Engraving workshops and small factories mark rings, pens, tubes and tapered handles on fibre laser markers. The laser covers only a strip of a round surface, so the work must be turned between strips. They need a tilting rotary axis with an 80 mm self-centring chuck and its step driver. Tilting brings tapered walls level under the lens.

The buyers run and repair their own machines. They expect to change a chuck or motor with hand keys, leaving the spindle bearings undisturbed, and to order single worn pieces. The axis works indoors among marking dust. It is a middle-priced product.

The maker is a small turning and milling shop. It can't grind tooth forms or spirals, and its tooling budget covers small plastic moulds and a simple profile die, but no casting or forging dies.

| Need | Target or limit |
|---|---|
| Volume | 1,000 kits a year |
| Grip | 3 to 55 mm outside, 30 to 60 mm inside |
| Work | 3 kg at the jaw tips, centre up to 10 mm off axis |
| Rotation | endless, 120 rpm |
| Chuck key | withstands 40 N m; must not stay in the chuck when released |
| Tilt | by hand, at least 14° nose down and 20° up; scale of 5° or finer |
| Runout at jaw noses | 0.1 mm |
| Size, spindle level | 250 × 140 × 135 mm |
| Kit mass | 6 kg |
| Marker's table | M6 holes on a 25 or 50 mm grid |
| Chucks already owned | 55 mm register, three M6 on a 66 mm circle |
| Marker's electrics | 36 V DC, cut by its stop button; 5 V pulse and direction |
| Driver's space | 130 × 100 × 40 mm |

---

## What the overhung work asks for

The work weighs 30 N and the chuck about 16 N, both ahead of any support. Off-centre work needs 30 × 0.010 = 0.3 N m to turn. Take a 3 kg ring of 35 mm mean radius, 10 mm off axis: 3 × (0.035² + 0.010²) = 0.0040 kg m², plus the chuck's 0.0013. Reaching 120 rpm in 0.1 s takes 126 rad/s² × 0.0053 = 0.67 N m. The drive must therefore give about 0.97 N m.

## Motor, spindle and tilt in 135 mm of height

| Choice | Taken | Rejected, and why |
|---|---|---|
| Motor | in line, 1:1 | Belt drive: a 56.4 mm motor beside a 35 mm bearing needs about 49 mm between centres. Above the spindle it reaches 75 + 49 + 28 = 152 mm. Below, at 20° tilt, it hangs 85 mm under an axis that can be at most 89 mm high, which leaves 4 mm for a base. |
| Tilt axis | crosses the spindle | Hinge at the rear: 20° lifts the jaw tips by 222 × sin 20° = 76 mm instead of 40, and nose-down tilt needs a raised frame. |
| Tilt lock | slit cheeks round two trunnions | Through-bolt on the tilt axis: it would run through the spindle. |
| Chuck flange | one central M8 from the front | Screws from behind: only 7 mm separates flange and housing. |

The axis stands 75 mm high. At 14° down, fully open reverse jaws need 71 mm; at 20° up, the motor's lead box needs 69 mm.

An 8 mm pin in a blind arc stops the tilt at 16° down and 22° up. There the lead box clears the table by 2.7 mm, the reverse jaws by 1.0 mm, and the flange clears the cheeks by 1.0 mm or more.

The base reaches 62 mm ahead of the tilt axis. If it ended with the cheeks, at 32.5 mm, the unscrewed axis could tip forward onto a hand with more than 1 kg in the jaws. The axis weighs about 4.7 kg, centred 12 mm ahead of the tilt axis. Its foot bears to 61.5 mm, which gives 4.7 × (61.5 − 12) = 233 kg mm against the work's 3 × (116.5 − 61.5) = 165 kg mm. At 16° down the chuck passes 5 mm above the base, and the open jaws 6 mm ahead of it.

## Holding the tilt with two M4 screws

Work and chuck, less the motor's counterweight, load the tilt with 3.5 + 1.2 − 0.7 = 4 N m. A horizontal chuck key can add 40 N m. Each cheek is a lever: the screw sits 53 mm behind the pivot, the uncut web 27.5 mm ahead. At 2.2 kN preload the two cheeks would hold only 38 N m, so the screws are of class 10.9 and tightened to 4 kN. The bore then sees about 11.7 kN. Two faces × 0.15 × 11.7 kN × 10 mm gives 35 N m a cheek, before the web's stiffness takes its share. An M5 head's 10 mm counterbore would cut through the 10 mm cheek, so the screws are M4.

## A short spindle that comes apart

Two sealed 6003 bearings sit 19 mm apart, centre to centre. The front one carries (30 × 109 + 16 × 68) / 19 = 229 N. The chuck key's 40 N m adds 40 / 0.019 = 2.1 kN, together 2.3 kN against a static rating of about 3.2 kN. A wider spacing would push the chuck out or the motor back, towards the table. Both bearings share one bore, and spacers, a shaft nut and a ring nut clamp their rings.

A NEMA 23 stepper, 1.8 N m holding and an estimated 1.2 N m running, drives through a 21 mm Oldham coupling that takes 0.2 mm of offset. The motor shaft ends inside the spindle's hollow tail, which saves length.

The flange's spigot and bolt circle fit the buyers' own 80 mm chucks. A 4 mm pin drives it.

## Gripping from 2 mm to 70 mm

Three 8-tooth pinions turn a 24-tooth scroll, whose 5 mm spiral moves the jaws. Its lead angle stays below 4°, so the grip holds itself. Noses travel from 1 to 13.5 mm radius. Outward steps grip rings from 25 to 70 mm inside; a reverse set holds larger work outside.

At 40 N m the pinion teeth carry 40 / 0.00775 = 5.2 kN. Since hardened teeth can't be ground here, they are finish-milled with 0.75 mm root fillets on pinions, spiral and jaws. A spring on the key pushes it out when released.

We make the chuck piece by piece so that buyers can order one jaw or pinion. A bought chuck would save labour; the difference is not costed.

## Driver, cable and heat

One full step at 55 mm diameter is π × 55 / 200 = 0.86 mm, too coarse for joined strips, so the driver must divide steps by controlling phase current. Its eight MOSFETs hang under the board and leave a 0.7 mm gap to the heat sink. A 1 mm soft pad fills it and carries heat into the finned sink.

A four-core 6 mm cable leaves the motor in a slack loop for the tilt and ends in a GX16 plug.

## Pieces for a shop without casting or forging dies

| Pieces | Material | Process and what it asks |
|---|---|---|
| Base, cheeks | aluminium 6061-T6 | milled from plate; plain outlines |
| Housing, flange, dial | aluminium 6061-T6 | turned, then milled; bearing seat and motor pilot bored in one holding |
| Spindle | steel C45 | turned; journal and head ground in one holding |
| Spacers, ring nut | mild steel S235 | turned from tube; spacers' end faces ground |
| Chuck body | steel C45 | turned, milled, ground |
| Scroll, pinions | 16MnCr5 | turned, teeth milled, case-hardened; bores and journals ground |
| Jaws, pinion pins, key | 42CrMo4 | milled or turned, hardened; jaw noses ground as a set |
| Key spring | spring steel | coiled |
| Chuck cover; driver cover | PA6-GF30; ABS V0 | moulded, with draft |
| Heat sink | aluminium 6063-T6 | sawn from an extrusion |
| Board; pad | FR4; silicone | etched and placed; die-cut |

Motor, coupling, bearings, shaft nut, oiler, connectors, dowel pins and screws are bought. No maker's coupling of this size is chosen yet.

## Assembly and repair

1. Chuck: scroll, pinions and their pins, cover, oiler, then the flange from behind. The key winds the jaws in last.
2. Spindle: bearings, spacers and nut on the bench. The cartridge enters the housing from the rear and the ring nut closes it.
3. Coupling and motor go in from behind, then the cheeks go on and the base is screwed from below.
4. Dial, then chuck and flange on the M8.

The M8 releases the chuck through its own bore. For the motor, a key passes through holes in base and housing to the coupling's front screw, so the axis must first come off the table.

## Check against the brief

| Target | Verdict |
|---|---|
| 1,000 a year | no casting or forging dies; machine hours and the middle price must be costed before release |
| 80 mm chuck; grip | met: 2 to over 60 mm outside, 25 to 70 mm inside |
| 3 kg work | bearings, tilt clamps and unscrewed base met by calculation |
| Endless, 120 rpm | rotation met; 0.97 N m against an estimated 1.2, to be tested |
| Key 40 N m | to be tested; with a horizontal key the tilt clamps hold by calculation, 70 N m against 44 |
| Key ejection | upright, about 2 N at the last contact lifts the key's 0.9 N weight; with the key horizontal, socket friction is still to be worked out and tested |
| Tilt and scale | met: 16° down, 22° up, 3° marks |
| Runout 0.1 mm | to be tested once the spacers are ground to take up the bearings' play; the two register fits can use 0.05 mm |
| Size | met: 223 × 125 × 121 mm, jaws fully open |
| 6 kg | 5.4 kg estimated, to be weighed |
| Table grid | met: screws 100 mm apart across, or 50 along one side |
| Chuck mount | met, if the chuck's bore passes the M8's 13 mm head and its threads take 12.5 mm of M6; buyers must be asked |
| 36 V; 5 V signals | specified for 24 to 50 V and 5 V, 12 mA inputs; not shown until the board's circuit is drawn |
| Driver's space | 118 × 90 × 34 mm with plugs and ferrules, but missed by 0.5 mm with the leads as drawn (100.5 mm); they must bend sooner |
| Hand-key repair | met; bearings stay clamped |
| Single spares | met but for the jaws: their noses are ground as a set, so one new jaw costs some runout, and must be shown to keep 0.1 mm |
| Dust | bearing seals, once the parts list says 6003-2RS instead of 6003, and a 0.5 mm gap round the spindle head; to be tested |

Weak spots:
- **Key direction.** A horizontal key twists directly about the tilt axis. The clamps' 2 × 35 = 70 N m against 40 + 4 is only calculated, and needs a slip test before release. Until then the jaws should be tightened with the key upright. At 4 kN the clamp screws wear their aluminium threads faster.
- **No brake, encoder or home switch.** When the supply is cut, off-centre work can swing and the angle is lost. The swing has at most 0.3 N m behind it, or 0.3 / 0.035 = 9 N at the ring's radius, which a hand can hold. Cut off at 120 rpm, the work also coasts with ½ × 0.0053 × 12.6² = 0.42 J. This stays open: the buyers must be asked whether they need a brake and home switch.
- **Bearing play.** The bearings keep their normal clearance, and the short spacing magnifies it at the jaws: a 6003's 0.018 mm at most becomes 0.018 × (109 + 90) / 19 = 0.19 mm. Where weight doesn't hold it to one side, runout can pass 0.1 mm. The spacers, drawn equal, must be ground to take up the play.
- **Loose base.** Unscrewed, the axis can tip forward onto a hand if 3 kg work has its centre more than 20 mm ahead of the jaw tips. For such long work the base must be screwed down. So it must for hard tightening: the axis's weight resists only 4.7 × 9.81 × 0.0495 = 2.3 N m of the key's 40.

design.py (build123d, millimetres) builds the pieces and their assembly, and ends with product, the parts list, where each made piece names the folder of its shop programs. Part 1 of 2:

FILE: design.py
"""Tilting rotary axis for a laser marker, with an 80 mm scroll chuck, its step driver, key and reverse jaws."""
import math

from build123d import *


def sin(angle):
    return math.sin(math.radians(angle))


def cos(angle):
    return math.cos(math.radians(angle))


def tan(angle):
    return math.tan(math.radians(angle))


def atan(slope):
    return math.degrees(math.atan(slope))


def polar(radius, angle):
    return radius * cos(angle), radius * sin(angle)


# ---------------------------------------------------------------- Sizes
edge = 0.5  # chamfer on machined edges
CAP_HEAD = {3: (5.5, 2.5), 4: (7, 3), 5: (8.5, 4), 6: (10, 5), 8: (13, 6)}  # ISO 4762: head, key
PITCH = {3: 0.5, 4: 0.7, 5: 0.8, 6: 1, 8: 1.25}
CLEAR = {3: 3.4, 4: 4.5, 5: 5.5, 6: 6.6, 8: 9}
SINK = {3: 6.5, 4: 8, 5: 10, 6: 11}
tap_room = 3  # drilled beyond each thread

# Stand; x = 0 under the tilt axis
axis_height = 75
stand_front, stand_rear = 32.5, -61.5
base_front = 62  # carries 3 kg at the jaw tips unscrewed; at full tilt the open jaws pass 6 ahead of it
base_width, base_thick, base_corner = 125, 10, 4
slot_width = CLEAR[6]  # M6 table screws: two on a 25 or 50 grid, 100 apart in the rear slots or 50 apart along one ledge
front_slot_x, front_slot_y, front_slot_span = 14.5, 53.5, 24
rear_slot_x, rear_slot_y = -47, 49
cheek_gap, cheek_thick = 68, 10
cheek_y = (cheek_gap + cheek_thick) / 2
cheek_foot = base_thick - axis_height
drum_radius = 40
shoulder_height, shoulder_fillet, cheek_corner = 18.5, 2.5, 1
pivot_d = 20
slit_width, slit_end = 3, 21
clamp_x, clamp_seat, clamp_thread = -53, 10.5, 13  # depths
foot_screws_x, foot_thread = (-49.5, 20.5), 14
foot_dowels_x, dowel_d, dowel_length, dowel_depth = (-34.5, 5.5), 4, 12, 7
dowel_tight, dowel_slip = dowel_d - 0.01, dowel_d + 0.03  # dowel reamers for base and cheek
foot_sink, base_tool_hole_d = 5.5, 8
mark_from, mark_to, mark_width, mark_depth = 23, 37, 3.2, 0.2
mark_tip = 1.1

# Tilt stop: a pin in the drum runs in a blind arc in the far cheek
tilt_range = [-16, 22]  # chuck up is positive; at the stops the flange is 1 or more clear of the cheeks, and the lead box 2.7 of the table
stop_d, stop_length, stop_radius, stop_depth = 8, 16, 30, 11
stop_tight = stop_d - 0.01  # dowel reamer
stop_slot_width, stop_slot_depth = stop_d + 0.4, 5.5

# Housing; x along the spindle, z along the tilt axis
housing_width = cheek_gap - 0.2
housing_front, housing_rear = 33.5, -30
drum_chamfer, front_chamfer = 1, 0.8
trunnion_d, trunnion_end = pivot_d - 0.05, cheek_gap / 2 + cheek_thick + 0.4
bearing_bore, bearing_d, bearing_width = 17, 35, 10  # 6003
lip_d, lip_thick = 30, 2
spacer_length = 9
inner_spacer, outer_spacer = (17.1, 22), (30, 34.8)
spacer_band_d, spacer_band_inset = 29.4, 2  # the inner spacer's band centres the outer one
front_bearing_x = housing_front - lip_thick - bearing_width
spacer_x = front_bearing_x - spacer_length
rear_bearing_x = spacer_x - bearing_width
ring_d, ring_pitch, room_end = 38, 1.5, -7  # M38x1.5, whose crests clear the bearings by 0.7 a side
ring_relief_d, ring_relief, seat_lead = 38.5, 3, 0.7
ring_thread_end = rear_bearing_x - ring_relief
ring_nut_length, ring_nut_nose, ring_nut_slot = 9, (34.5, 3.5), (4, 2)
tool_hole_d = 6.5

# Dial
dial_d, dial_top_d, dial_height, dial_rim = 44, 15, 7, 1
dial_pilot_d, dial_pilot, dial_sink, dial_thread = 8, 2, 3.2, 11
tick_step, ticks_a_group, tick_long, tick_short, tick_depth = 3, 5, 4.5, 3, 0.2

# Motor: NEMA 23; z = 0 at its face
motor_size, motor_flat, motor_cap, motor_stack, motor_flange = 56.4, 36, 11, 54, 5
motor_length = motor_stack + 2 * motor_cap
motor_holes, motor_pilot_d, motor_pilot = 47.14, 38.1, 1.6
motor_thread = 9
shaft_d, shaft_length, shaft_flat = 8, 21, 3.5
rotor_d, yoke_d, pole_width, tie_radius = 30, 49, 5, 26.5
tie_angles = (33, 147, 213, 327)
lead_box_length, lead_box_width, lead_box_height, lead_box_z = 19, 28, 8, -65
cable_d, lead_d = 6, 2
ferrule_d, ferrule_depth = 2.6, 6

# Coupling, spindle and flange; z as the product's x
coupling_d, coupling_length, coupling_hub, coupling_x, coupling_screw_y = 28, 21, 8, -27.5, 10
tenon_width, tenon_height, coupling_eye, disc_play = 6, 3, 16, 0.1  # Oldham coupling
tool_hole_x = coupling_x + coupling_length - coupling_hub / 2
stub_d, stub_end, stub_bore, stub_bore_depth = 14, -14.5, 9, 7
nut_thread_end, nut_width, thread_relief_d, thread_relief = -6, 7.4, 15.4, 2  # M17x1 for a self-locking GUK nut
flange_x, flange_thick, spigot_height, bolt_sink = 40.5, 10, 3, 6.5
head_d, head_x, shoulder_d = lip_d - 1, front_bearing_x + bearing_width + 0.5, 22  # the head passes through the housing's lip
head_pilot, head_thread = 2.5, 14  # one M8 holds the flange, and is reached through the chuck's bore
head_end = flange_x + head_pilot
drive_pin_at, drive_pin_length, drive_pin_depth, drive_hole = (0, 10.5), 10, 6, (4.1, 4.5)
chuck_x = flange_x + flange_thick

# Chuck K11-80; z = 0 at its back, x along jaw 1
chuck_d, chuck_length, chuck_bore, chuck_round = 80, 50, 16, 2
chuck_angle = 80  # jaw 1, from +y toward +z
recess_d, recess_depth, bolt_circle, bolt_thread = 55, 3.5, 66, 15  # K11-80 mount: 55 recess, 3 x M6 on 66
bolt_relief = 4  # drilled clear ahead of the thread, so that the bolts stretch over 7.5 and keep their preload
jaw_angles, pinion_angles = (0, 120, 240), (60, 180, 300)
hub_d, hub_end, cavity_d, cavity_floor = 28, 8.5, 54.4, 35.5
run_play = 0.05
guide_width, guide_floor, rib_from, rib_to, rib_gap, tee_width = 12, 32, 38.5, 45.5, 6, 12.4
oiler_d, oiler_depth, oiler_radius, oil_way_d = 6, 6, 15, 2
cover_wall, cover_circle, cover_thread, cover_dish_d = 2, 22, 8, 30
gate_flat = recess_d / 2 - 1  # a flat on the cover's rim keeps the gate's vestige off the recess
dot_d, dot_pitch, dot_inset = 2, 3, 4  # one, two or three dots pair each jaw with its guide

# Scroll and bevel gears
scroll_d, scroll_back = 53.8, 27
scroll_face = cavity_floor - run_play
tooth_fillet = 0.75  # at the roots of the hardened teeth of pinions and jaws, and of the spiral
spiral_start, spiral_pitch, spiral_ridge, spiral_height, spiral_sweep, spiral_arc = 14, 5, 2.4, 2.7, 900, 60
spiral_floor = scroll_face - spiral_height
spiral_base = spiral_pitch / (2 * math.pi)
module, pinion_teeth, scroll_teeth, backlash = 2.25, 8, 24, 0.15
pressure_angle = 33  # the flank that a 60 degree cutter leaves
addendum, dedendum, root_radius = 0.85 * module, module, 0.5
pitch_cone = atan(pinion_teeth / scroll_teeth)
cone_distance = module * math.hypot(pinion_teeth, scroll_teeth) / 2
pinion_tip_cone = pitch_cone + atan(addendum / cone_distance)
pinion_root_cone = pitch_cone - atan(dedendum / cone_distance)
scroll_tip_cone = pitch_cone - atan(addendum / cone_distance)
scroll_vee_cone = pitch_cone + atan((math.pi * module / 4 + backlash / 2) / tan(pressure_angle) / cone_distance)
pinion_z, pinion_d, pinion_end, pinion_mouth = 19, 22, 39, 25
toe, heel, teeth_d, collar_end, neck_d, neck_end = 18.5, 28, 21.5, 30, 15, 34.1
root_stations = ((toe - 0.1, 1.55), (heel, 2))  # place and width of the pinion's rounded roots
pilot_d, pilot_end, stem_from, stem_d = 8, 8.5, 15, 8.9
key_square, socket_depth, socket_drill, socket_drill_depth, socket_mouth = 8, 7, 8.2, 9, 12.5
pin_d, pin_screw, pin_length, pin_thread, pin_top, pin_slot = 4, 5, 31, 7, 0.5, (1, 1.4)
pin_place = ((collar_end + neck_end) / 2, (neck_d + pin_d) / 2 + 0.2)

# Jaws; x outward from the gripping nose, z as in the chuck
jaw_open, jaw_least, jaw_most = 7, 1, 13.5  # radius of the noses
jaw_width, jaw_web, jaw_foot, jaw_tooth_tip, jaw_top = guide_width - run_play, 5.6, 36.2, 33.5, 66
jaw_land, jaw_tooth = 2 * jaw_least * tan(60), 2.4
nose_radius = 5  # noses and steps are ground as a set, about the axis of their own chuck
first_tooth = 1  # the teeth begin at the nose, so that two or more of each jaw bear at every opening
tooth_convex, tooth_concave = 13.5, 27.5  # teeth and spiral are finish-milled, and not ground after hardening
jaw_length, jaw_treads, notch_depth = 32, (59.5, 53), 1.2
standard_jaw = dict(length=jaw_length, teeth=6, risers=(11.5, 21.5), treads=jaw_treads, radii=(12.5, 22.5), notches=(53.5, 58, 62.5))
reverse_jaw = dict(length=30, teeth=5, risers=(20, 9), treads=jaw_treads, radii=(-22, -22), notches=())  # negative radii: hollow steps
relief_d, relief_height, serration_d, serration_height = 2, 0.4, 1.5, 3.8
tread_relief, tread_relief_depth, step_chamfer, heel_chamfer = 4.5, 0.5, 0.7, 1.2
scroll_turn = 360 * (spiral_start - jaw_open - first_tooth - spiral_pitch / 2) / spiral_pitch  # with the jaws at jaw_open
first_gear_gap = pinion_angles[0] - scroll_turn

# Key; z = 0 at the handle's end
key_d, key_body, key_neck_d, key_neck, key_cone, key_length = 14, 38, 12, 49, 52, 62
key_tip_d, key_flats = 10.4, key_square - 0.15
bar_d, bar_length, bar_z, bar_mouth = 6.5, 120, 10, 9
spring_wire, spring_radius = 0.8, 6.6
spring_seat_d, spring_seat = 2 * spring_radius - spring_wire + 0.4, 2.2  # the close coils are sprung over it
spring_coils = ((2, 0.9), (4, 6.2), (1, 0.9))  # turns, pitch

# Driver; x across from the side flange, y upward, z from the fins to the cover's face
sink_width, sink_length, sink_thick, sink_flange, driver_depth = 76, 118, 10, 3, 34
fin_height, fin_gap, fin_pitch, first_gap, gap_count = 5.5, 3, 4.5, 5.5, 15
fixing_d, fixing_span, fixing_x, fixing_z = 4.5, 112, (28, 55), 22.5
case_from, case_length, case_wall, case_chamfer, draft = 3.5, 105, 1.8, 3, 1
ear_x, ear_width = 41.5, 14
window_y, window_z = (-47.5, 48), (14.2, 30)
vent_x, vent_count, vent_pitch, vent_width, vent_z = (22, 58), 7, 3.6, 1.6, (15, 28)
board_x, board_length, board_thick, board_lift = (6, 73.5), 99, 1.6, 3
board_z = sink_thick + board_lift
board_top = board_z + board_thick
board_screws = [(10, -45.5), (37, -45.5), (55, -4.5), (55, 45.5), (10, 45.5)]
fet_x, fet_y, fet_height = (25, 38), (-4, -13.5, -23, -32.5), 2.3  # TO-252
pad_size, pad_thick = (27, 39), 1
pole_pitch, signal_y, power_y, switch_y, lamp_y = 5.08, 25.7, -31.3, -2.8, 45.2
switch_x, lamp_x, lamp_heights = 67.7, 69.5, (11.5, 5.5)
switch_size, switch_pitch, switch_rows, lever_reach = (9.8, 22.5, 11), 2.54, 7.62, 1.1  # CTS 194-8 piano switch

driver_at, driver_turn = (66, 98), -14
key_at, reverse_at, reverse_step = (60, -90), (-60, -96), 33.5
plug_at, socket_at = (-124, -41), (116, 110)

ON_END = (Align.CENTER, Align.CENTER, Align.MIN)
HANGING = (Align.CENTER, Align.CENTER, Align.MAX)


# ---------------------------------------------------------------- Sections of turned pieces, (radius, z)
def ring_section(bore, outside, length, chamfer_size=0.3):
    a, b, c = bore / 2, outside / 2, chamfer_size
    return [(a + c, 0), (b - c, 0), (b, c), (b, length - c), (b - c, length), (a + c, length), (a, length - c), (a, c)]


housing_half = [(0, trunnion_end), (trunnion_d / 2 - edge, trunnion_end), (trunnion_d / 2, trunnion_end - edge),
                (trunnion_d / 2, housing_width / 2), (drum_radius - drum_chamfer, housing_width / 2),
                (drum_radius, housing_width / 2 - drum_chamfer)]
dial_section = [(0, dial_height), (dial_top_d / 2, dial_height), (dial_d / 2, dial_rim), (dial_d / 2, 0),
                (dial_pilot_d / 2 - 0.05, 0), (dial_pilot_d / 2 - 0.05, 0.3 - dial_pilot),
                (dial_pilot_d / 2 - 0.35, -dial_pilot), (0, -dial_pilot)]
ring_nut_thread, ring_nut_r = ring_nut_length - ring_nut_nose[1], ring_nut_nose[0] / 2
ring_nut_outside = [(ring_nut_r - 0.3, ring_nut_length), (ring_nut_r, ring_nut_length - 0.3), (ring_nut_r, ring_nut_thread + 1),
                    (ring_d / 2, ring_nut_thread), (ring_d / 2, 1), (ring_d / 2 - 1, 0)]
ring_nut_inside = [(lip_d / 2 + 0.3, ring_nut_length), (lip_d / 2, ring_nut_length - 0.3), (lip_d / 2, 0.3), (lip_d / 2 + 0.3, 0)]
spacer_flank = [(inner_spacer[1] / 2 - 0.3, 0), (inner_spacer[1] / 2, 0.3), (inner_spacer[1] / 2, spacer_band_inset),
                (spacer_band_d / 2 - edge, spacer_band_inset), (spacer_band_d / 2, spacer_band_inset + edge)]
journal_d, journal_end = bearing_bore + 0.002, front_bearing_x + bearing_width  # j5, for bearings of normal clearance
head_r = head_d / 2 - 0.01  # g6, in the flange's H7 recess
spindle_rear = [(0, stub_end), (stub_d / 2 - edge, stub_end), (stub_d / 2, stub_end + edge), (stub_d / 2, nut_thread_end),
                (thread_relief_d / 2, nut_thread_end), (bearing_bore / 2, nut_thread_end + 0.8), (bearing_bore / 2, rear_bearing_x),
                (journal_d / 2 - 0.3, rear_bearing_x + thread_relief), (journal_d / 2, rear_bearing_x + thread_relief + 1),
                (journal_d / 2, journal_end), (shoulder_d / 2, journal_end), (shoulder_d / 2, head_x),
                (head_r - edge, head_x), (head_r, head_x + edge)]
spindle_nose = [(0, head_end), (head_r - edge, head_end), (head_r, head_end - edge)]
spigot_r, spigot_top = recess_d / 2 - 0.015, flange_thick + spigot_height
flange_section = [(0, spigot_top), (spigot_r - edge, spigot_top), (spigot_r, spigot_top - edge), (spigot_r, flange_thick),
                  (chuck_d / 2 - edge, flange_thick), (chuck_d / 2, flange_thick - edge), (chuck_d / 2, edge), (chuck_d / 2 - edge, 0)]
flange_recess = [(head_d / 2 + 0.3, 0), (head_d / 2, 0.3), (head_d / 2, head_pilot), (0, head_pilot)]
pinion_r, pilot_r = (pinion_d - run_play) / 2, (pilot_d - run_play) / 2
pinion_section = [(0, pilot_end), (pilot_r - edge, pilot_end), (pilot_r, pilot_end + edge), (pilot_r, stem_from), (stem_d / 2, toe),
                  (toe * tan(pinion_tip_cone), toe), (teeth_d / 2, teeth_d / 2 / tan(pinion_tip_cone)), (teeth_d / 2, heel),
                  (pinion_r, heel + 0.3), (pinion_r, collar_end), (neck_d / 2, collar_end), (neck_d / 2, neck_end), (pinion_r, neck_end),
                  (pinion_r, pinion_end - 1.2), (pinion_r - 2.2, pinion_end), (0, pinion_end)]
scroll_section = [(hub_d / 2, scroll_back), (toe, scroll_back), (toe, pinion_z + toe * tan(scroll_tip_cone)),
                  (scroll_d / 2, pinion_z + scroll_d / 2 * tan(scroll_tip_cone)), (scroll_d / 2, scroll_face),
                  (hub_d / 2 + 0.3, scroll_face), (hub_d / 2, scroll_face - 0.3)]
pin_section = [(0, pin_length), (pin_d / 2 - 0.35, pin_length), (pin_d / 2 - 0.05, pin_length - 0.3),
               (pin_d / 2 - 0.05, pin_thread + 0.55), (pin_screw / 2, pin_thread), (pin_screw / 2, edge), (pin_screw / 2 - edge, 0), (0, 0)]
key_section = [(0, key_length), (key_tip_d / 2 - 1, key_length), (key_tip_d / 2, key_length - 1), (key_tip_d / 2, key_cone),
               (key_neck_d / 2, key_neck), (key_neck_d / 2, key_body + spring_seat + 1), (spring_seat_d / 2, key_body + spring_seat),
               (spring_seat_d / 2, key_body), (key_d / 2, key_body), (key_d / 2, 1), (key_d / 2 - 1, 0), (0, 0)]
bar_r = (bar_d + 0.028) / 2  # H7/s6 press fit in the shank
bar_section = [(0, bar_length), (bar_r - edge, bar_length), (bar_r, bar_length - edge), (bar_r, edge), (bar_r - edge, 0), (0, 0)]


def half_section(points):
    """A turned piece's section, to revolve about z."""
    with BuildSketch(Plane.XZ) as section:
        Polygon(*points, align=None)
    return section.sketch


def drilled(d, depth, thread=0):
    """A blind hole from z = 0 down, with the drill's point. With thread, d is tapped so deep and the tap drill goes on."""
    r = (d - PITCH[d]) / 2 if thread else d / 2
    mouth = [(d / 2, 0), (d / 2, -thread), (r, -thread)] if thread else [(r, 0)]
    with BuildPart() as hole:
        revolve(half_section([(0, 0), *mouth, (r, -depth), (0, -depth - r / tan(70))]), Axis.Z)
    return hole.part


def tapped(d, thread):
    return drilled(d, thread + tap_room, thread)


def dot():
    """A spot-drilled mark, from z = 0 down."""
    with BuildPart() as mark:
        revolve(half_section([(0, 0), (dot_d / 2, 0), (0, -dot_d / 2)]), Axis.Z)
    return mark.part


def dot_places(number, end):
    return [end - dot_inset - k * dot_pitch for k in range(number)]


# ---------------------------------------------------------------- Stand
def base_outline():
    with BuildSketch() as outline:
        with Locations(((base_front + stand_rear) / 2, 0)):
            RectangleRounded(base_front - stand_rear, base_width, base_corner)
        for side in (-1, 1):
            with Locations((front_slot_x, side * front_slot_y)):
                SlotCenterToCenter(front_slot_span, slot_width, mode=Mode.SUBTRACT)
            SlotCenterPoint((rear_slot_x, side * base_width / 2), (rear_slot_x, side * rear_slot_y), slot_width, mode=Mode.SUBTRACT)
    return outline.sketch


def make_base():
    with BuildPart() as base:
        extrude(base_outline(), base_thick)
        levels = base.edges().group_by(Axis.Z)
        chamfer(levels[0] + levels[-1], edge)
        with Locations(Plane.XY.rotated((180, 0, 0))):
            with Locations([(x, side * cheek_y) for x in foot_screws_x for side in (-1, 1)]):
                CounterBoreHole(CLEAR[5] / 2, SINK[5] / 2, foot_sink)
        with Locations([(x, side * cheek_y, base_thick) for x in foot_dowels_x for side in (-1, 1)]):
            CounterSinkHole(dowel_tight / 2, dowel_d / 2 + 0.3, counter_sink_angle=90)
        with Locations((tool_hole_x, -coupling_screw_y, base_thick)):  # a key reaches the coupling from below, to change the motor
            Hole(base_tool_hole_d / 2)
    return base.part


def cheek_outline():
    crown_front = (stand_front, math.sqrt(drum_radius**2 - stand_front**2))
    crown_rear = (-math.sqrt(drum_radius**2 - shoulder_height**2), shoulder_height)
    with BuildSketch() as outline:
        with BuildLine():
            Polyline(crown_rear, (stand_rear, shoulder_height), (stand_rear, cheek_foot), (stand_front, cheek_foot), crown_front)
            ThreePointArc(crown_front, (0, drum_radius), crown_rear)
        make_face()
        fillet(outline.vertices().sort_by_distance(crown_rear)[0], shoulder_fillet)
        fillet(outline.vertices().sort_by_distance((stand_rear, shoulder_height))[0], cheek_corner)
    return outline.sketch


def index_mark():
    with BuildSketch() as mark:
        Polygon((-mark_tip / 2, mark_from - 1), (mark_tip / 2, mark_from - 1), (mark_width / 2, mark_to), (-mark_width / 2, mark_to), align=None)
        fillet(mark.vertices(), 0.52)
    return mark.sketch


def stop_arc():
    """The middle line of the stop slot; its ends stand short by the pin's play, so that they meet the pin at the ends of the range."""
    play = math.degrees((stop_slot_width - stop_d) / 2 / stop_radius)
    low, high = tilt_range[0] + play - 90, tilt_range[1] - play - 90
    return [polar(stop_radius, angle) for angle in (low, (low + high) / 2, high)]


def stop_slot():
    with BuildSketch() as slot:
        with BuildLine(mode=Mode.PRIVATE) as middle:
            ThreePointArc(*stop_arc())
        SlotArc(middle.edge(), stop_slot_width)
    return slot.sketch


def cheek_with(pocket, depth):
    """The cheeks differ only in the pocket on the face that looks toward the dial."""
    with BuildPart() as cheek:
        extrude(cheek_outline(), cheek_thick / 2, both=True)
        Cylinder(pivot_d / 2, cheek_thick, mode=Mode.SUBTRACT)
        levels = cheek.edges().group_by(Axis.Z)
        chamfer(levels[0] + levels[-1], edge)
        with BuildSketch():
            SlotCenterPoint((stand_rear, 0), (slit_end, 0), slit_width)
        extrude(amount=cheek_thick, both=True, mode=Mode.SUBTRACT)
        extrude(Plane.XY.offset(cheek_thick / 2) * pocket, depth, dir=(0, 0, -1), mode=Mode.SUBTRACT)
        with Locations(Plane((clamp_x, shoulder_height, 0), z_dir=(0, 1, 0))):
            CounterBoreHole(CLEAR[4] / 2, SINK[4] / 2, shoulder_height - clamp_seat, shoulder_height)
        with Locations(Plane((clamp_x, 0, 0), z_dir=(0, 1, 0))):
            add(tapped(4, clamp_thread), mode=Mode.SUBTRACT)
        with Locations([Plane((x, cheek_foot, 0), z_dir=(0, -1, 0)) for x in foot_screws_x]):
            add(tapped(5, foot_thread), mode=Mode.SUBTRACT)
        with Locations([Plane((x, cheek_foot, 0), z_dir=(0, -1, 0)) for x in foot_dowels_x]):
            add(drilled(dowel_d - 0.2, dowel_depth + 1), mode=Mode.SUBTRACT)
            CounterSinkHole(dowel_slip / 2, dowel_d / 2 + 0.3, dowel_depth, 90)
    return cheek.part


def make_cheek():
    return cheek_with(index_mark(), mark_depth)


def make_far_cheek():
    return cheek_with(stop_slot(), stop_slot_depth)


def make_housing():
    with BuildPart() as housing:
        revolve(half_section(housing_half + [(r, -z) for r, z in reversed(housing_half)]), Axis.Z)
        with Locations(((housing_front + housing_rear) / 2, 0)):
            Box(housing_front - housing_rear, 3 * drum_radius, 3 * trunnion_end, mode=Mode.INTERSECT)
        with BuildSketch(Plane.XZ):  # the front flat stands proud of the cheeks, with chamfered sides
            with Locations([(housing_front, side * housing_width / 2) for side in (-1, 1)]):
                RegularPolygon(front_chamfer, 4)
        extrude(amount=drum_radius, both=True, mode=Mode.SUBTRACT)
        with BuildSketch():  # lip, bearing seat, relief, thread, and the motor's pilot bore round the coupling
            Polygon((housing_rear, 0), (housing_front, 0), (housing_front, lip_d / 2), (journal_end, lip_d / 2),
                    (journal_end, bearing_d / 2), (rear_bearing_x + seat_lead, bearing_d / 2), (rear_bearing_x, bearing_d / 2 + seat_lead),
                    (rear_bearing_x, ring_relief_d / 2), (ring_thread_end, ring_relief_d / 2), (ring_thread_end, ring_d / 2),
                    (room_end, ring_d / 2), (room_end, motor_pilot_d / 2),
                    (housing_rear + edge, motor_pilot_d / 2), (housing_rear, motor_pilot_d / 2 + edge), align=None)
        revolve(axis=Axis.X, mode=Mode.SUBTRACT)
        with Locations(Plane((housing_rear, 0, 0), x_dir=(0, 1, 0), z_dir=(-1, 0, 0))):
            with GridLocations(motor_holes, motor_holes, 2, 2):
                add(tapped(4, motor_thread), mode=Mode.SUBTRACT)
        with Locations(Plane((tool_hole_x, 0, coupling_screw_y), z_dir=(0, -1, 0))):
            Cylinder(tool_hole_d / 2, drum_radius, align=ON_END, mode=Mode.SUBTRACT)
        with Locations((0, 0, trunnion_end)):
            add(tapped(3, dial_thread), mode=Mode.SUBTRACT)
            Cylinder(dial_pilot_d / 2, dial_pilot + 0.5, align=HANGING, mode=Mode.SUBTRACT)
        with Locations(Plane((0, -stop_radius, -housing_width / 2), z_dir=(0, 0, -1))):
            add(drilled(stop_d - 0.2, stop_depth + 1), mode=Mode.SUBTRACT)
            CounterSinkHole(stop_tight / 2, stop_d / 2 + edge, stop_depth, 90)
    return housing.part


def dial_cone(radius):
    """Height of the dial's cone at a radius."""
    return dial_rim + (dial_height - dial_rim) * (dial_d - 2 * radius) / (dial_d - dial_top_d)


def tick(length):
    """The vee groove of one graduation, down the cone and out over the rim."""
    with BuildPart() as groove:
        for radius in (dial_d / 2 - length, dial_d / 2 + 0.5):
            with BuildSketch(Plane.YZ.offset(radius)):
                bottom = dial_cone(radius) - tick_depth
                Polygon((0, bottom), (0.3, bottom + 0.3), (-0.3, bottom + 0.3), align=None)
        loft(ruled=True)
    return groove.part


def make_dial():
    with BuildPart() as dial:
        revolve(half_section(dial_section), Axis.Z)
        with Locations((0, 0, dial_height)):
            CounterBoreHole(CLEAR[3] / 2, SINK[3] / 2, dial_sink)
        group = [Rot(0, 0, k * tick_step) * tick(tick_short if k else tick_long) for k in range(ticks_a_group)]
        with PolarLocations(0, 360 // (tick_step * ticks_a_group)):
            add(group, mode=Mode.SUBTRACT)
    return dial.part


# ---------------------------------------------------------------- Spindle
def make_spindle():
    with BuildPart() as spindle:
        revolve(half_section(spindle_rear + spindle_nose[::-1]), Axis.Z)
        with BuildSketch(Plane.XZ):  # reliefs for the thread and for the grinding wheel
            with Locations((thread_relief_d / 2, rear_bearing_x), (bearing_bore / 2 - 0.3, journal_end - thread_relief)):
                Rectangle(2, thread_relief, align=Align.MIN)
        revolve(axis=Axis.Z, mode=Mode.SUBTRACT)
        with Locations(Plane((0, 0, stub_end), z_dir=(0, 0, -1))):  # room for the end of the motor shaft
            add(drilled(stub_bore, stub_bore_depth), mode=Mode.SUBTRACT)
        with Locations((0, 0, head_end)):
            add(tapped(8, head_thread), mode=Mode.SUBTRACT)
            with Locations(drive_pin_at):
                add(drilled(dowel_d - 0.2, drive_pin_depth + 1), mode=Mode.SUBTRACT)
                CounterSinkHole(dowel_tight / 2, dowel_d / 2 + 0.3, drive_pin_depth, 90)
    return spindle.part


def make_ring(bore, outside, length, chamfer_size=0.3):
    with BuildPart() as ring:
        revolve(half_section(ring_section(bore, outside, length, chamfer_size)), Axis.Z)
    return ring.part


def make_inner_spacer():
    bore = inner_spacer[0] / 2
    half = [(bore, 0.3), (bore + 0.3, 0), *spacer_flank]
    with BuildPart() as spacer:
        revolve(half_section(half + [(r, spacer_length - z) for r, z in reversed(half)]), Axis.Z)
    return spacer.part


def make_outer_spacer():
    return make_ring(*outer_spacer, spacer_length)


def make_ring_nut():
    """Clamps the outer rings against the housing's lip, so that the spindle has no end float; z = 0 at its slotted face."""
    with BuildPart() as nut:
        revolve(half_section(ring_nut_outside + ring_nut_inside[::-1]), Axis.Z)
        with PolarLocations(0, 2, angular_range=180):
            Box(2 * ring_d, *ring_nut_slot, align=ON_END, mode=Mode.SUBTRACT)
    return nut.part


def make_flange():
    with BuildPart() as flange:
        revolve(half_section(flange_section + flange_recess), Axis.Z)
        with Locations((0, 0, spigot_top)):
            Hole(CLEAR[8] / 2)
        with Locations(Plane((*drive_pin_at, head_pilot), z_dir=(0, 0, -1))):
            add(drilled(*drive_hole), mode=Mode.SUBTRACT)
        with Locations(Plane.XY.rotated((180, 0, 0))):
            with Locations([polar(bolt_circle / 2, a) for a in jaw_angles]):
                CounterBoreHole(CLEAR[6] / 2, SINK[6] / 2, bolt_sink)
    return flange.part


# ---------------------------------------------------------------- Chuck
pin_holes = [tuple(Vector(pin_place).rotate(Axis.Z, a))[:2] for a in pinion_angles]
guide_dots = [polar(r, a) for number, a in enumerate(jaw_angles, 1) for r in dot_places(number, chuck_d / 2)]
oiler_at = polar(oiler_radius, pinion_angles[0])
hub_r = (hub_d - run_play) / 2


def make_chuck_body():
    with BuildPart() as body:
        Cylinder(chuck_d / 2, chuck_length, align=ON_END)
        fillet(body.edges().sort_by(Axis.Z)[-1], chuck_round)
        chamfer(body.edges().sort_by(Axis.Z)[0], edge)
        Hole(chuck_bore / 2)
        revolve(half_section([(0, 0), (recess_d / 2 + edge, 0), (recess_d / 2, edge), (recess_d / 2, hub_end), (cavity_d / 2, hub_end),
                              (cavity_d / 2, cavity_floor), (hub_r, cavity_floor), (hub_r, hub_end + edge), (hub_r - edge, hub_end),
                              (0, hub_end)]), Axis.Z, mode=Mode.SUBTRACT)
        for angle in jaw_angles:  # jaw guides
            with BuildSketch(Plane.YZ.rotated((0, 0, angle))):
                for width, low, high in ((tee_width, guide_floor, rib_from), (rib_gap, rib_from, rib_to), (guide_width, rib_to, chuck_length)):
                    with Locations((0, (low + high) / 2)):
                        Rectangle(width, high - low)
            extrude(amount=chuck_d, mode=Mode.SUBTRACT)
        with Locations([(*at, guide_floor) for at in guide_dots]):
            add(dot(), mode=Mode.SUBTRACT)
        with Locations([Plane((*polar(chuck_d / 2, a), pinion_z), z_dir=(*polar(1, a), 0)) for a in pinion_angles]):
            Cylinder(pinion_d / 2, chuck_d / 2 - toe, align=HANGING, mode=Mode.SUBTRACT)
            Cylinder(pilot_d / 2, chuck_d / 2, align=HANGING, mode=Mode.SUBTRACT)
            Cone(pinion_mouth / 2 - 3, pinion_mouth / 2, 3, align=HANGING, mode=Mode.SUBTRACT)
        with Locations([Plane((*polar(bolt_circle / 2, a), 0), z_dir=(0, 0, -1)) for a in jaw_angles]):
            add(tapped(6, bolt_thread), mode=Mode.SUBTRACT)
            add(drilled(CLEAR[6], bolt_relief), mode=Mode.SUBTRACT)
        with Locations([Plane((*polar(cover_circle / 2, a), hub_end), z_dir=(0, 0, -1)) for a in jaw_angles]):
            add(tapped(3, cover_thread), mode=Mode.SUBTRACT)
        with Locations([Plane((*at, 0), z_dir=(0, 0, -1)) for at in pin_holes]):
            add(tapped(pin_screw, pin_thread + 2), mode=Mode.SUBTRACT)
            add(drilled(pin_d, pin_top + pin_length + 2), mode=Mode.SUBTRACT)
        with Locations((*oiler_at, chuck_length)):
            CounterBoreHole(oiler_d / 2 - 0.1, oiler_d / 2, oiler_depth, oiler_depth + 0.6)
            Hole(oil_way_d / 2, chuck_length - cavity_floor)
    return body.part


def spiral_point(angle, offset=0):
    """The ridge's centre line, an involute that rises one pitch a turn; offset is measured outward from it."""
    reach = spiral_start + spiral_pitch * angle / 360 + offset
    return reach * cos(angle) - spiral_base * sin(angle), reach * sin(angle) + spiral_base * cos(angle)


def make_scroll():
    vee = Plane((0, 0, pinion_z), x_dir=(0, -1, 0), z_dir=(cos(scroll_vee_cone), 0, sin(scroll_vee_cone)))
    with BuildPart() as gap:
        with BuildSketch(vee.offset(toe - 2)) as notch:
            Polygon((0, 0), (6 * tan(pressure_angle), 6), (-6 * tan(pressure_angle), 6), align=None)
            fillet(notch.vertices().sort_by(Axis.Y)[0], root_radius)
        extrude(amount=heel - toe + 5)
    with BuildPart() as groove:
        with BuildSketch(Plane.XY.offset(spiral_floor)):
            Circle(scroll_d)
            with BuildLine():
                for flank in (-spiral_ridge / 2, spiral_ridge / 2):
                    for a in range(0, spiral_sweep, spiral_arc):
                        ThreePointArc(*(spiral_point(a + part * spiral_arc, flank) for part in (0, 0.5, 1)))
                for a in (0, spiral_sweep):
                    Line(spiral_point(a, -spiral_ridge / 2), spiral_point(a, spiral_ridge / 2))
            make_face(mode=Mode.SUBTRACT)
        extrude(amount=cavity_floor - spiral_floor)
        fillet(groove.faces().sort_by(Axis.Z)[0].inner_wires()[0].edges(), tooth_fillet)
    with BuildPart() as scroll:
        revolve(half_section(scroll_section), Axis.Z)
        add(groove.part, mode=Mode.SUBTRACT)
        with PolarLocations(0, scroll_teeth, first_gear_gap):
            add(gap.part, mode=Mode.SUBTRACT)
    return scroll.part


base_cone = math.degrees(math.asin(sin(pitch_cone) * cos(pressure_angle)))


def pinion_flank(cone):
    """A point (across, radial) of a gap's spherical involute flank, at unit distance from the cone's apex."""
    def involute(angle):
        return math.degrees(math.acos(cos(angle) / cos(base_cone)) / sin(base_cone) - math.acos(tan(base_cone) / tan(angle)))

    half_gap = 90 / pinion_teeth + math.degrees(backlash / (module * pinion_teeth)) + involute(cone) - involute(pitch_cone)
    return tan(cone) * sin(half_gap), tan(cone) * cos(half_gap)


def make_pinion():
    """z runs outward from the chuck's axis; a tooth stands on +x. The gaps end at a solid collar, which takes the thrust to the pin."""
    flank = [pinion_flank(base_cone + (pinion_tip_cone + 0.2 - base_cone) * (k / 6) ** 1.5) for k in range(7)]
    with BuildPart() as gap:
        for z in (toe - 0.5, heel):
            right = [(x * z, y * z) for x, y in flank]
            left = [(-x, y) for x, y in right]
            with BuildSketch(Plane.XY.offset(z)):
                with BuildLine():
                    Spline(*right)
                    Spline(*left)
                    Line(left[0], right[0])
                    Polyline(left[-1], (0, z * tan(pinion_tip_cone + 3)), right[-1])
                make_face()
        loft(ruled=True)
        for z, width in root_stations:
            with BuildSketch(Plane.XY.offset(z)):
                with Locations((0, z * tan(pinion_root_cone) + tooth_fillet)):
                    SlotOverall(width, 2 * tooth_fillet)
        loft(ruled=True)
    with BuildPart() as pinion:
        revolve(half_section(pinion_section), Axis.Z)
        with PolarLocations(0, pinion_teeth, 180 / pinion_teeth - 90):
            add(gap.part, mode=Mode.SUBTRACT)
        with Locations((0, 0, pinion_end)):
            add(drilled(socket_drill, socket_drill_depth), mode=Mode.SUBTRACT)
            Box(key_square, key_square, socket_depth, align=HANGING, mode=Mode.SUBTRACT)
            Cone(socket_mouth / 2 - 3, socket_mouth / 2, 3, align=HANGING, mode=Mode.SUBTRACT)
    return pinion.part


def make_pinion_pin():
    """Crosses the pinion's neck and bears in the body on both sides of the bore."""
    with BuildPart() as pin:
        revolve(half_section(pin_section), Axis.Z)
        Box(2 * pin_screw, *pin_slot, align=ON_END, mode=Mode.SUBTRACT)
    return pin.part


cover_face = [(chuck_bore / 2 + 0.2, hub_end - cover_wall), (cover_dish_d / 2, hub_end - cover_wall),
              (cover_dish_d / 2 + 2, recess_depth), (recess_d / 2 - 0.25, recess_depth)]
cover_back = [(recess_d / 2 - 0.2, recess_depth + cover_wall), (cover_dish_d / 2 + 3, recess_depth + cover_wall),
              (cover_dish_d / 2 + 1, hub_end), (chuck_bore / 2 + 0.1, hub_end)]


def make_chuck_cover():
    with BuildPart() as cover:
        revolve(half_section(cover_face + cover_back), Axis.Z)
        split(bisect_by=Plane.YZ.offset(gate_flat), keep=Keep.BOTTOM)
        with Locations([polar(cover_circle / 2, a) for a in jaw_angles]):
            Hole(3.2 / 2)
    return cover.part


def tooth_places(number, teeth):
    """Middles of the teeth of jaw 1, 2 or 3: each jaw's lie a third of a pitch further out."""
    return [first_tooth + (k + (number - 1) / 3) * spiral_pitch for k in range(teeth)]


def riser_middle(x, radius):
    """Halfway between a curved riser's centre and its edges, where the serrations cross it."""
    return x - (jaw_width / 2) ** 2 / (4 * abs(radius))


def heel_top(treads, radii):
    """Height of a jaw's outer end."""
    return treads[-1] if radii[0] > 0 else jaw_top


nose_bevel = (jaw_width - jaw_land) / 2 * tan(30)


def jaw(number, length, teeth, risers, treads, radii, notches):
    with BuildPart() as part:
        with BuildSketch(Plane.XY.offset(jaw_tooth_tip)):
            Polygon((-jaw_least, 0), (nose_bevel, -jaw_width / 2), (length, -jaw_width / 2), (length, jaw_width / 2),
                    (nose_bevel, jaw_width / 2), align=None)
            with Locations((-nose_radius, 0)):
                Circle(nose_radius, mode=Mode.SUBTRACT)
        extrude(amount=jaw_top - jaw_tooth_tip)
        with BuildSketch(Plane.XY.offset(jaw_tooth_tip)):  # crescent teeth fit the spiral at every radius
            Rectangle(3 * length, 2 * jaw_width)
            for x in tooth_places(number, teeth):
                with BuildSketch(mode=Mode.SUBTRACT):
                    with Locations((x + jaw_tooth / 2 - tooth_convex, spiral_base)):
                        Circle(tooth_convex)
                    with Locations((x - jaw_tooth / 2 - tooth_concave, spiral_base)):
                        Circle(tooth_concave, mode=Mode.SUBTRACT)
        extrude(amount=jaw_foot - jaw_tooth_tip, mode=Mode.SUBTRACT)
        roots = part.edges().filter_by_position(Axis.Z, jaw_foot - run_play, jaw_foot + run_play).filter_by(GeomType.CIRCLE)
        fillet(roots.filter_by(lambda e: e.radius > 2 * nose_radius), tooth_fillet)
        with Locations([(length / 2, side * (jaw_web + jaw_width) / 2, (rib_from + rib_to) / 2) for side in (-1, 1)]):
            Box(length, jaw_width, rib_to - rib_from + 2 * run_play, mode=Mode.SUBTRACT)
        with Locations([Plane((x, -jaw_web / 2, (rib_from + rib_to) / 2), z_dir=(0, -1, 0)) for x in dot_places(number, length)]):
            add(dot(), mode=Mode.SUBTRACT)
        for x, tread, top, radius in zip(risers, treads, (jaw_top, *treads), radii):  # steps, each relieved at its root and chamfered
            with BuildSketch(Plane.XY.offset(tread)):
                with Locations((x - abs(radius), 0)):
                    Circle(2 * length if radius > 0 else -radius)
                    if radius > 0:
                        Circle(radius, mode=Mode.SUBTRACT)
            extrude(amount=jaw_top - tread, mode=Mode.SUBTRACT)
            with BuildSketch(Plane.XY.offset(tread)):
                with Locations((x - abs(radius), 0)):
                    Circle(max(abs(radius), abs(radius + tread_relief)))
                    Circle(min(abs(radius), abs(radius + tread_relief)), mode=Mode.SUBTRACT)
            extrude(amount=-tread_relief_depth, mode=Mode.SUBTRACT)
            with BuildSketch(Plane.XZ):
                with Locations((x, top)):
                    RegularPolygon(step_chamfer, 4)
            revolve(axis=Axis((x - abs(radius), 0, 0), (0, 0, 1)), mode=Mode.SUBTRACT)
        with BuildSketch(Plane.XZ):  # serrations and the heel's chamfer
            with Locations((length, heel_top(treads, radii))):
                RegularPolygon(heel_chamfer, 4)
            for x, tread, radius in zip(risers, treads, radii):
                with Locations((riser_middle(x, radius), tread + relief_height)):
                    Circle(relief_d / 2)
                with Locations((riser_middle(x, radius), tread + serration_height)):
                    Circle(serration_d / 2)
            for z in notches:
                Polygon((notch_depth, z), (-1, z + notch_depth + 1), (-1, z - notch_depth - 1), align=None)
        extrude(amount=jaw_width, both=True, mode=Mode.SUBTRACT)
    return part.part


def make_jaw(number):
    return jaw(number, **standard_jaw)


def make_reverse_jaw(number):
    return jaw(number, **reverse_jaw)


# ---------------------------------------------------------------- Key
def make_key_shank():
    with BuildPart() as shank:
        revolve(half_section(key_section), Axis.Z)
        with BuildSketch(Plane.XY.offset(key_cone - 1)):
            Circle(key_d)
            Rectangle(key_flats, key_flats, mode=Mode.SUBTRACT)
        extrude(amount=key_length, mode=Mode.SUBTRACT)
        with Locations(Plane((0, 0, bar_z), z_dir=(1, 0, 0))):
            Hole(bar_d / 2)
        with Locations(Plane((-key_d / 2, 0, bar_z), z_dir=(-1, 0, 0))):
            Cone(bar_mouth / 2 - 2, bar_mouth / 2, 2, align=HANGING, mode=Mode.SUBTRACT)
    return shank.part


def make_key_bar():
    with BuildPart() as bar:
        revolve(half_section(bar_section), Axis.Z)
    return bar.part


def make_key_spring():
    """Its close coils grip the shank's seat; the open ones slide on the neck and push the key out of the chuck."""
    with BuildPart() as spring:
        with BuildLine() as path:
            points, z = [(spring_radius, 0, 0)], 0
            for turns, pitch in spring_coils:
                for k in range(1, 24 * turns + 1):
                    z += pitch / 24
                    points.append((*polar(spring_radius, 15 * k), z))
            Spline(*points)
        with BuildSketch(Plane(path.line @ 0, z_dir=path.line % 0)):
            Circle(spring_wire / 2)
        sweep(path=path.line)
    return spring.part


# ---------------------------------------------------------------- Driver
def sink_section():
    with BuildSketch() as section:
        Polygon((0, 0), (sink_width, 0), (sink_width, sink_thick), (sink_flange, sink_thick), (sink_flange, driver_depth),
                (0, driver_depth), align=None)
        with Locations([(first_gap + k * fin_pitch, 0) for k in range(gap_count)]):
            SlotOverall(2 * fin_height, fin_gap, rotation=90, mode=Mode.SUBTRACT)
        fillet(section.vertices().filter_by(lambda v: v.Y < 0.1 or v.Y > fin_height + 1), 0.4)
    return section.sketch


def make_heat_sink():
    with BuildPart() as sink:
        extrude(Plane.XZ * sink_section(), sink_length / 2, both=True)
        for side in (-1, 1):
            with Locations([(x, side * fixing_span / 2, sink_thick) for x in fixing_x]):
                Hole(fixing_d / 2)
            with BuildSketch(Plane.YZ):
                SlotCenterPoint((side * sink_length / 2, fixing_z), (side * (fixing_span / 2 - 2), fixing_z), fixing_d)
            extrude(amount=sink_flange, mode=Mode.SUBTRACT)
        with Locations([(x, y, sink_thick) for x, y in board_screws + ear_screws]):
            Hole(3 / 2, sink_thick - fin_height + 1.4)
    return sink.part


ear_screws = [(ear_x, side * fixing_span / 2) for side in (-1, 1)]


def case_body(wall):
    """The cover's outside, or with a wall the room inside it."""
    width, length = sink_width - case_from - 2 * wall, case_length - 2 * wall
    top, bevel = driver_depth - wall, case_chamfer - 0.6 * wall
    lean = (top - bevel - sink_thick) * tan(draft)
    with BuildPart() as case:
        for z, inset in ((sink_thick, 0), (top - bevel, lean), (top, lean + bevel)):
            with BuildSketch(Plane(((case_from + sink_width) / 2, 0, z))):
                Rectangle(width - 2 * inset, length - 2 * inset)
        loft(ruled=True)
    return case.part


def case_openings(side, reach):
    """Drafted openings in one wall, from inside it to so far outside: the vents at side -1 or 1, the terminal window at 0."""
    with BuildPart() as openings:
        if side:
            with BuildSketch(Plane((0, side * (case_length / 2 - 3), 0), x_dir=(-side, 0, 0), z_dir=(0, side, 0))):
                with Locations([(-side * x, sum(vent_z) / 2) for x in vent_x]):
                    with GridLocations(vent_pitch, 0, vent_count, 1):
                        Rectangle(vent_width, vent_z[1] - vent_z[0])
        else:
            with BuildSketch(Plane.YZ.offset(sink_width - 3)):
                with Locations((sum(window_y) / 2, sum(window_z) / 2)):
                    Rectangle(window_y[1] - window_y[0], window_z[1] - window_z[0])
        extrude(amount=3 + reach, taper=-draft)
    return openings.part


def make_driver_cover():
    with BuildPart() as cover:
        add(case_body(0))
        with BuildSketch(Plane((ear_x, 0, sink_thick))):
            RectangleRounded(ear_width, sink_length, 1)
        extrude(amount=case_wall, taper=draft)
        add(case_body(case_wall), mode=Mode.SUBTRACT)
        for side in (-1, 0, 1):
            add(case_openings(side, 0.5), mode=Mode.SUBTRACT)
        with Locations([(x, y, sink_thick) for x, y in ear_screws]):
            Hole(CLEAR[3] / 2, 3)
    return cover.part


def make_driver_board():
    with BuildPart() as board:
        with BuildSketch():
            with Locations((sum(board_x) / 2, 0)):
                Rectangle(board_x[1] - board_x[0], board_length)
            with Locations(board_screws):
                Circle(3.2 / 2, mode=Mode.SUBTRACT)
        extrude(amount=board_thick)
    return board.part


def make_thermal_pad():
    with BuildPart() as pad:
        with BuildSketch():
            RectangleRounded(*pad_size, 1)
        extrude(amount=pad_thick)
    return pad.part


# ---------------------------------------------------------------- Bought: motor
def motor_section():
    """The square with its corners scalloped for the mounting screws."""
    half, flat, hole = motor_size / 2, motor_flat / 2, motor_holes / 2
    with BuildSketch() as section:
        Rectangle(motor_size, motor_size)
        with PolarLocations(0, 4):
            Polygon((flat, half), (flat + 1.2, flat + 1.2), (half, flat), (half + 1, half + 1), align=None, mode=Mode.SUBTRACT)
        fillet(section.vertices().filter_by(lambda v: max(abs(v.X), abs(v.Y)) < hole), 4.6)
        fillet(section.vertices().filter_by(lambda v: max(abs(v.X), abs(v.Y)) > half - 0.1), 1)
    return section.sketch


tie_places = [polar(tie_radius, a) for a in tie_angles]


def make_motor_front_cap():
    with BuildPart() as cap:
        extrude(motor_section(), -motor_cap)
        with BuildSketch():
            RectangleRounded(motor_size, motor_size, 4)
        extrude(amount=-motor_flange)
        Cylinder(motor_pilot_d / 2 - 0.02, motor_pilot, align=ON_END)
        with GridLocations(motor_holes, motor_holes, 2, 2):
            Hole(5 / 2)
        revolve(half_section([(0, motor_pilot), (5, motor_pilot), (5, 0.5), (9, 0.5), (9, 0), (11, 0), (11, -7), (yoke_d / 2, -7),
                              (yoke_d / 2, -motor_cap), (0, -motor_cap)]), Axis.Z, mode=Mode.SUBTRACT)
        with Locations([(*at, -motor_cap) for at in tie_places]):
            Hole(3 / 2, 9)
    return cap.part


def make_motor_rear_cap():
    """z = 0 at the motor's rear face."""
    with BuildPart() as cap:
        extrude(motor_section(), motor_cap)
        chamfer(cap.edges().group_by(Axis.Z)[0], edge)
        revolve(half_section([(0, 1), (9, 1), (9, 1.5), (11, 1.5), (11, 7), (yoke_d / 2, 7), (yoke_d / 2, motor_cap), (0, motor_cap)]),
                Axis.Z, mode=Mode.SUBTRACT)
        with Locations([Plane((*at, 0), z_dir=(0, 0, -1)) for at in tie_places]):
            CounterBoreHole(3.2 / 2, 3, 3)
    return cap.part


def make_motor_stator():
    with BuildPart() as stator:
        with BuildSketch():
            Circle(yoke_d / 2 + 1)
            Circle(yoke_d / 2, mode=Mode.SUBTRACT)
            with PolarLocations(0, 4, angular_range=180):
                Rectangle(yoke_d + 1, pole_width)
            with BuildSketch():
                add(motor_section())
                Circle(yoke_d / 2, mode=Mode.SUBTRACT)
            Circle(rotor_d / 2 + 0.2, mode=Mode.SUBTRACT)
            with Locations(tie_places):
                Circle(3.2 / 2, mode=Mode.SUBTRACT)
        extrude(amount=motor_stack)
    return stator.part


def make_motor_coil():
    """One of eight, round the pole on +x."""
    with BuildPart() as coil:
        with BuildSketch(Plane.YZ.offset(rotor_d / 2 + 1.5)):
            with Locations((0, motor_stack / 2)):
                RectangleRounded(pole_width + 7, motor_stack + 7, 3.5)
                Rectangle(pole_width, motor_stack, mode=Mode.SUBTRACT)
        extrude(amount=6.5)
    return coil.part


def make_motor_rotor():
    rear, r = 1.5 - motor_length, shaft_d / 2
    with BuildPart() as rotor:
        revolve(half_section([(0, shaft_length), (r - edge, shaft_length), (r, shaft_length - edge), (r, -7), (r + 1.5, -7),
                              (r + 1.5, -motor_cap), (rotor_d / 2, -motor_cap), (rotor_d / 2, -motor_cap - motor_stack),
                              (r + 1.5, -motor_cap - motor_stack), (r + 1.5, rear + 7), (r, rear + 7), (r, rear), (0, rear)]), Axis.Z)
        with Locations((shaft_flat + 1, 0, shaft_length)):
            Box(2, shaft_d, 15, align=HANGING, mode=Mode.SUBTRACT)
    return rotor.part


def make_motor_lead_box():
    with BuildPart() as box:
        Box(lead_box_width, lead_box_height, lead_box_length, align=(Align.CENTER, Align.MAX, Align.CENTER))
        fillet(box.edges().filter_by(lambda e: e.center().Y < -0.1), 1.5)
        with Locations((0, -lead_box_height / 2, lead_box_length / 2)):
            Hole(cable_d / 2, 8)
    return box.part


# ---------------------------------------------------------------- Bought: drive parts and fasteners
coupling_seat = 3  # of its clamp screws, from the slit


def make_coupling_hub(bore, side):
    """A slit clamp hub of the Oldham coupling; z = 0 at its screw, and its tenon lies along y on the face at that side."""
    # Sized to the room in the housing, not to one maker's catalogue
    with BuildPart() as hub:
        revolve(half_section([(r, z - coupling_hub / 2) for r, z in ring_section(bore, coupling_d, coupling_hub, edge)]), Axis.Z)
        with BuildSketch(Plane.XY.offset(side * coupling_hub / 2)):
            Circle(coupling_d / 2 - edge)
            Circle(coupling_eye / 2, mode=Mode.SUBTRACT)
            Rectangle(tenon_width, coupling_d, mode=Mode.INTERSECT)
        extrude(amount=side * tenon_height)
        with Locations((-coupling_d / 2, 0)):
            Box(coupling_d, 1, coupling_hub, mode=Mode.SUBTRACT)
        with Locations(Plane((-coupling_screw_y, 0, 0), z_dir=(0, -1, 0))):
            Cylinder(3 / 2, coupling_d, mode=Mode.SUBTRACT)
            Cylinder(CLEAR[3] / 2, coupling_d, align=ON_END, mode=Mode.SUBTRACT)
            with Locations((0, 0, coupling_seat)):
                Cylinder(2.9, coupling_d, align=ON_END, mode=Mode.SUBTRACT)
    return hub.part


def make_coupling_disc():
    """Its crossed slots slide on the hubs' tenons without backlash, so an offset of the two shafts doesn't load their bearings."""
    thick = coupling_length - 2 * (coupling_hub + disc_play)
    with BuildPart() as disc:
        Cylinder(coupling_d / 2, thick)
        Hole(coupling_eye / 2)
        with Locations(Pos(0, 0, thick / 2), Pos(0, 0, -thick / 2) * Rot(180, 0, 90)):
            Box(tenon_width, 2 * coupling_d, tenon_height, align=HANGING, mode=Mode.SUBTRACT)
    return disc.part


def make_bearing(bore, outside, width, split_d):
    return make_ring(bore, split_d, width), make_ring(split_d + 0.4, outside, width)


def make_lock_nut():
    """GUK 17 x 1, a slotted nut with a nylon locking ring; z = 0 at the face that bears."""
    with BuildPart() as nut:
        revolve(half_section([(8.5, 0), (11.4, 0), (14, -1.5), (14, -5), (12, -5), (12, -nut_width), (8.5, -nut_width)]), Axis.Z)
        with PolarLocations(14, 4):
            Box(3.6, 4, 2 * nut_width, mode=Mode.SUBTRACT)
    return nut.part


def make_cap_screw(d, length):
    head, key = CAP_HEAD[d]
    with BuildPart() as screw:
        revolve(half_section([(0, -length), (0.38 * d, -length), (d / 2, 0.12 * d - length), (d / 2, 0), (head / 2, 0),
                              (head / 2, 0.9 * d), (head / 2 - 0.1 * d, d), (0, d)]), Axis.Z)
        with BuildSketch(Plane.XY.offset(d)):
            RegularPolygon(key / 2, 6, major_radius=False)
        extrude(amount=-0.55 * d, mode=Mode.SUBTRACT)
    return screw.part


def make_pan_screw(length):
    """ISO 7045 M3."""
    with BuildPart() as screw:
        revolve(half_section([(0, -length), (1.15, -length), (1.5, 0.35 - length), (1.5, 0), (2.8, 0), (2.8, 1.1), (2.4, 1.9),
                              (1.6, 2.4), (0, 2.4)]), Axis.Z)
        with BuildSketch(Plane.XY.offset(2.4)):
            Rectangle(3, 0.7)
            Rectangle(0.7, 3)
        extrude(amount=-1.4, mode=Mode.SUBTRACT)
    return screw.part


def make_dowel(d, length):
    with BuildPart() as dowel:
        Cylinder((d + 0.008) / 2, length, align=ON_END)  # ISO 2338 m6
        chamfer(dowel.edges().filter_by(GeomType.CIRCLE), 0.1 * d)
    return dowel.part

def make_oiler():
    with BuildPart() as oiler:
        Cylinder((oiler_d + 0.03) / 2, oiler_depth, align=HANGING)  # oversize, for a reamed hole
        chamfer(oiler.edges().filter_by(GeomType.CIRCLE), 0.3)
        Cone(1, 1.8, 0.8, align=HANGING, mode=Mode.SUBTRACT)
        with Locations((0, 0, -1.5)):
            Sphere(1.4)
    return oiler.part


# ---------------------------------------------------------------- Bought: connectors and board parts
def make_plug_shell():
    """GX16 cable plug; z = 0 where the cable enters its clamp."""
    with BuildPart() as shell:
        revolve(half_section([(cable_d / 2, 0), (5, 0), (5, 8), (6.5, 9), (7.2, 10), (7.2, 14), (6.8, 14.3), (7.5, 14.8), (7.5, 31),
                              (6.25, 31), (6.25, 22), (cable_d / 2, 22)]), Axis.Z)
        with BuildSketch(Plane.XY.offset(1.5)):
            RectangleRounded(15, 5, 1)
            Circle(5.6)
            Circle(cable_d / 2, mode=Mode.SUBTRACT)
        extrude(amount=5)
        with Locations([Plane((x, 2.5, 4), z_dir=(0, 1, 0)) for x in (-5.8, 5.8)]):
            Cylinder(1.9, 2.5, align=ON_END)
        with Locations([(x, 5, 4) for x in (-5.8, 5.8)]):  # the clamp screws' slots
            Box(0.6, 1.2, 4, mode=Mode.SUBTRACT)
    return shell.part


def make_plug_ring():
    with BuildPart() as ring:
        revolve(half_section([(7.5, 26), (8.4, 26), (9, 26.6), (9, 32.6), (8.6, 33), (8, 33), (8, 28), (7.5, 28)]), Axis.Z)
        with BuildSketch(Plane.XY.offset(26)):  # knurl
            with PolarLocations(9, 36, 5):
                Rectangle(0.6, 0.6, rotation=45)
        extrude(amount=6, mode=Mode.SUBTRACT)
        with BuildSketch(Plane.XZ):
            with Locations([(9, 27.5 + 1.5 * k) for k in range(3)]):
                RegularPolygon(0.3, 4)
        revolve(axis=Axis.Z, mode=Mode.SUBTRACT)
    return ring.part


def make_plug_insert():
    with BuildPart() as insert:
        with Locations((0, 0, 41)):
            Cylinder(6.25, 19, align=HANGING)
            with PolarLocations(3.5, 4, 45):
                Hole(1, 8)
            with Locations((0, -6.25)):
                Hole(1.2, 8)
    return insert.part


def make_socket():
    """GX16 panel socket with its nut; z = 0 at the solder cups."""
    with BuildPart() as socket:
        revolve(half_section([(0, 3), (7.9, 3), (7.9, 11), (9.5, 11), (9.5, 13), (7.9, 13), (7.9, 19), (6.4, 19), (6.4, 10), (0, 10)]), Axis.Z)
        with BuildSketch(Plane.XY.offset(6)):
            RegularPolygon(9.5, 6, major_radius=False)
        extrude(amount=3)
        with PolarLocations(3.5, 4, 45):
            Cylinder(1, 17, align=ON_END)
    return socket.part


def make_solder_sleeve():
    """Heat-shrink over a solder cup."""
    return make_ring(lead_d - 0.04, lead_d + 0.9, 9, 0.05)


def make_ferrule():
    """z = 0 at the terminal's mouth; its tube is as wide as the insulated lead"""
    with BuildPart() as ferrule:
        revolve(half_section([(lead_d / 2, -ferrule_depth), (ferrule_d / 2, -ferrule_depth), (ferrule_d / 2, -2), (1.7, -1.5),
                              (1.7, 6), (lead_d / 2, 6)]), Axis.Z)
    return ferrule.part


def make_header():
    """Six-pole 5.08 header; x = 0 at its mouth, z = 0 on the board."""
    with BuildPart() as header:
        Box(12, 6 * pole_pitch + 2, 8.6, align=(Align.MAX, Align.CENTER, Align.MIN))
        with Locations((0, 0, 1)):
            Box(8.2, 6 * pole_pitch, 6.6, align=(Align.MAX, Align.CENTER, Align.MIN), mode=Mode.SUBTRACT)
    return header.part


terminal_depth, terminal_height, terminal_screw_x, terminal_wire_z = 10, 15, 4.5, 4.5


def make_terminal_plug(poles):
    width = poles * pole_pitch - 0.2
    with BuildPart() as plug:
        with BuildSketch(Plane.XZ):
            Polygon((-8.2, 1), (0, 1), (0, 0), (terminal_depth, 0), (terminal_depth, 8.5), (terminal_depth - 0.6, 9),
                    (terminal_depth - 0.6, terminal_height), (0, terminal_height), (0, 7.64), (-8.2, 7.64), align=None)
        extrude(amount=width / 2, both=True)
        with GridLocations(0, pole_pitch, 1, poles):
            with Locations((terminal_screw_x, 0, terminal_height)):
                Hole(1.9, 4)
            with Locations((terminal_depth, 0, terminal_wire_z)):
                Box(5, 3.6, 5, mode=Mode.SUBTRACT)
                Cylinder(ferrule_d / 2 - 0.02, 2 * ferrule_depth, rotation=(0, 90, 0), mode=Mode.SUBTRACT)  # the cage, screwed shut
            with Locations((terminal_depth - 2.2, 0, terminal_height)):
                Box(1, 3, 3, mode=Mode.SUBTRACT)
        with Locations((terminal_depth, 0, terminal_height / 2)):  # grooves between the poles
            with GridLocations(0, pole_pitch, 1, poles - 1):
                Box(1.8, 0.4, terminal_height, mode=Mode.SUBTRACT)
    return plug.part


def make_terminal_screw():
    with BuildPart() as screw:
        Cylinder(1.9, 3.4, align=ON_END)
        chamfer(screw.edges().sort_by(Axis.Z)[-1], 0.4)
        with Locations((0, 0, 3.4)):
            Box(4, 0.6, 1.6, rotation=(0, 0, 50), mode=Mode.SUBTRACT)
    return screw.part


def make_dip_switch():
    with BuildPart() as switch:
        Box(*switch_size, align=ON_END)
        with Locations((switch_size[0] / 2, 0, 7.5)):
            with GridLocations(0, switch_pitch, 1, 8):
                Box(4, 1.5, 5, mode=Mode.SUBTRACT)
    return switch.part


def make_dip_lever():
    with BuildPart() as lever:
        Box(2 + lever_reach, 1.5, 2, align=(Align.MIN, Align.CENTER, Align.MAX))
    return lever.part


def make_lamp_holder():
    """Two-storey right-angle indicator; x = 0 at its face."""
    with BuildPart() as holder:
        Box(9, 4.6, 14, align=(Align.MAX, Align.CENTER, Align.MIN))
        with Locations([Plane((0, 0, z), z_dir=(1, 0, 0)) for z in lamp_heights]):
            Hole(1.48, 2)
    return holder.part


def make_lamp():
    with BuildPart() as lamp:
        with Locations(Plane.YZ.offset(-2)):
            Cylinder(1.5, 6, align=ON_END)
        fillet(lamp.edges().sort_by(Axis.X)[-1], 1.4)
    return lamp.part


def make_mosfet():
    """TO-252, hanging under the board."""
    with BuildPart() as fet:
        Box(6.1, 6.5, fet_height, align=HANGING)
        with Locations((3, 0)):
            Box(2, 5.3, 0.5, align=HANGING)
        with Locations((-4.4, -2.28), (-4.4, 2.28)):
            Box(2.8, 0.8, 0.5, align=HANGING)
    return fet.part


# ---------------------------------------------------------------- Places
def on_spindle(x, angle=0):
    """z along the spindle; x turned by angle from the product's +y toward +z."""
    return Plane((x, 0, axis_height), x_dir=(0, cos(angle), sin(angle)), z_dir=(1, 0, 0)).location


def on_pivot(y):
    return Location((0, y, axis_height), (90, 0, 0))


def point(place, *at):
    return [round(v, 3) for v in (place * Pos(*at)).position]


def way(place, *along):
    return [round(v, 5) for v in (place * Pos(*along)).position - place.position]


def names(piece, count):
    return [f"{piece}-{k}" for k in range(1, count + 1)]


if __name__ == "__main__":
    flip = Rot(180, 0, 0)
    motor = on_spindle(housing_rear)
    stack = motor * Pos(0, 0, -motor_cap - motor_stack)
    rear_hub, front_hub = on_spindle(coupling_x + coupling_hub / 2, -90), on_spindle(tool_hole_x)
    flange = on_spindle(flange_x, chuck_angle)
    chuck = on_spindle(chuck_x, chuck_angle)
    jaws = [chuck * Rot(0, 0, a) * Pos(jaw_open, 0, 0) for a in jaw_angles]
    pinions = [chuck * Plane((0, 0, pinion_z), x_dir=(0, 0, 1), z_dir=(*polar(1, a), 0)).location for a in pinion_angles]
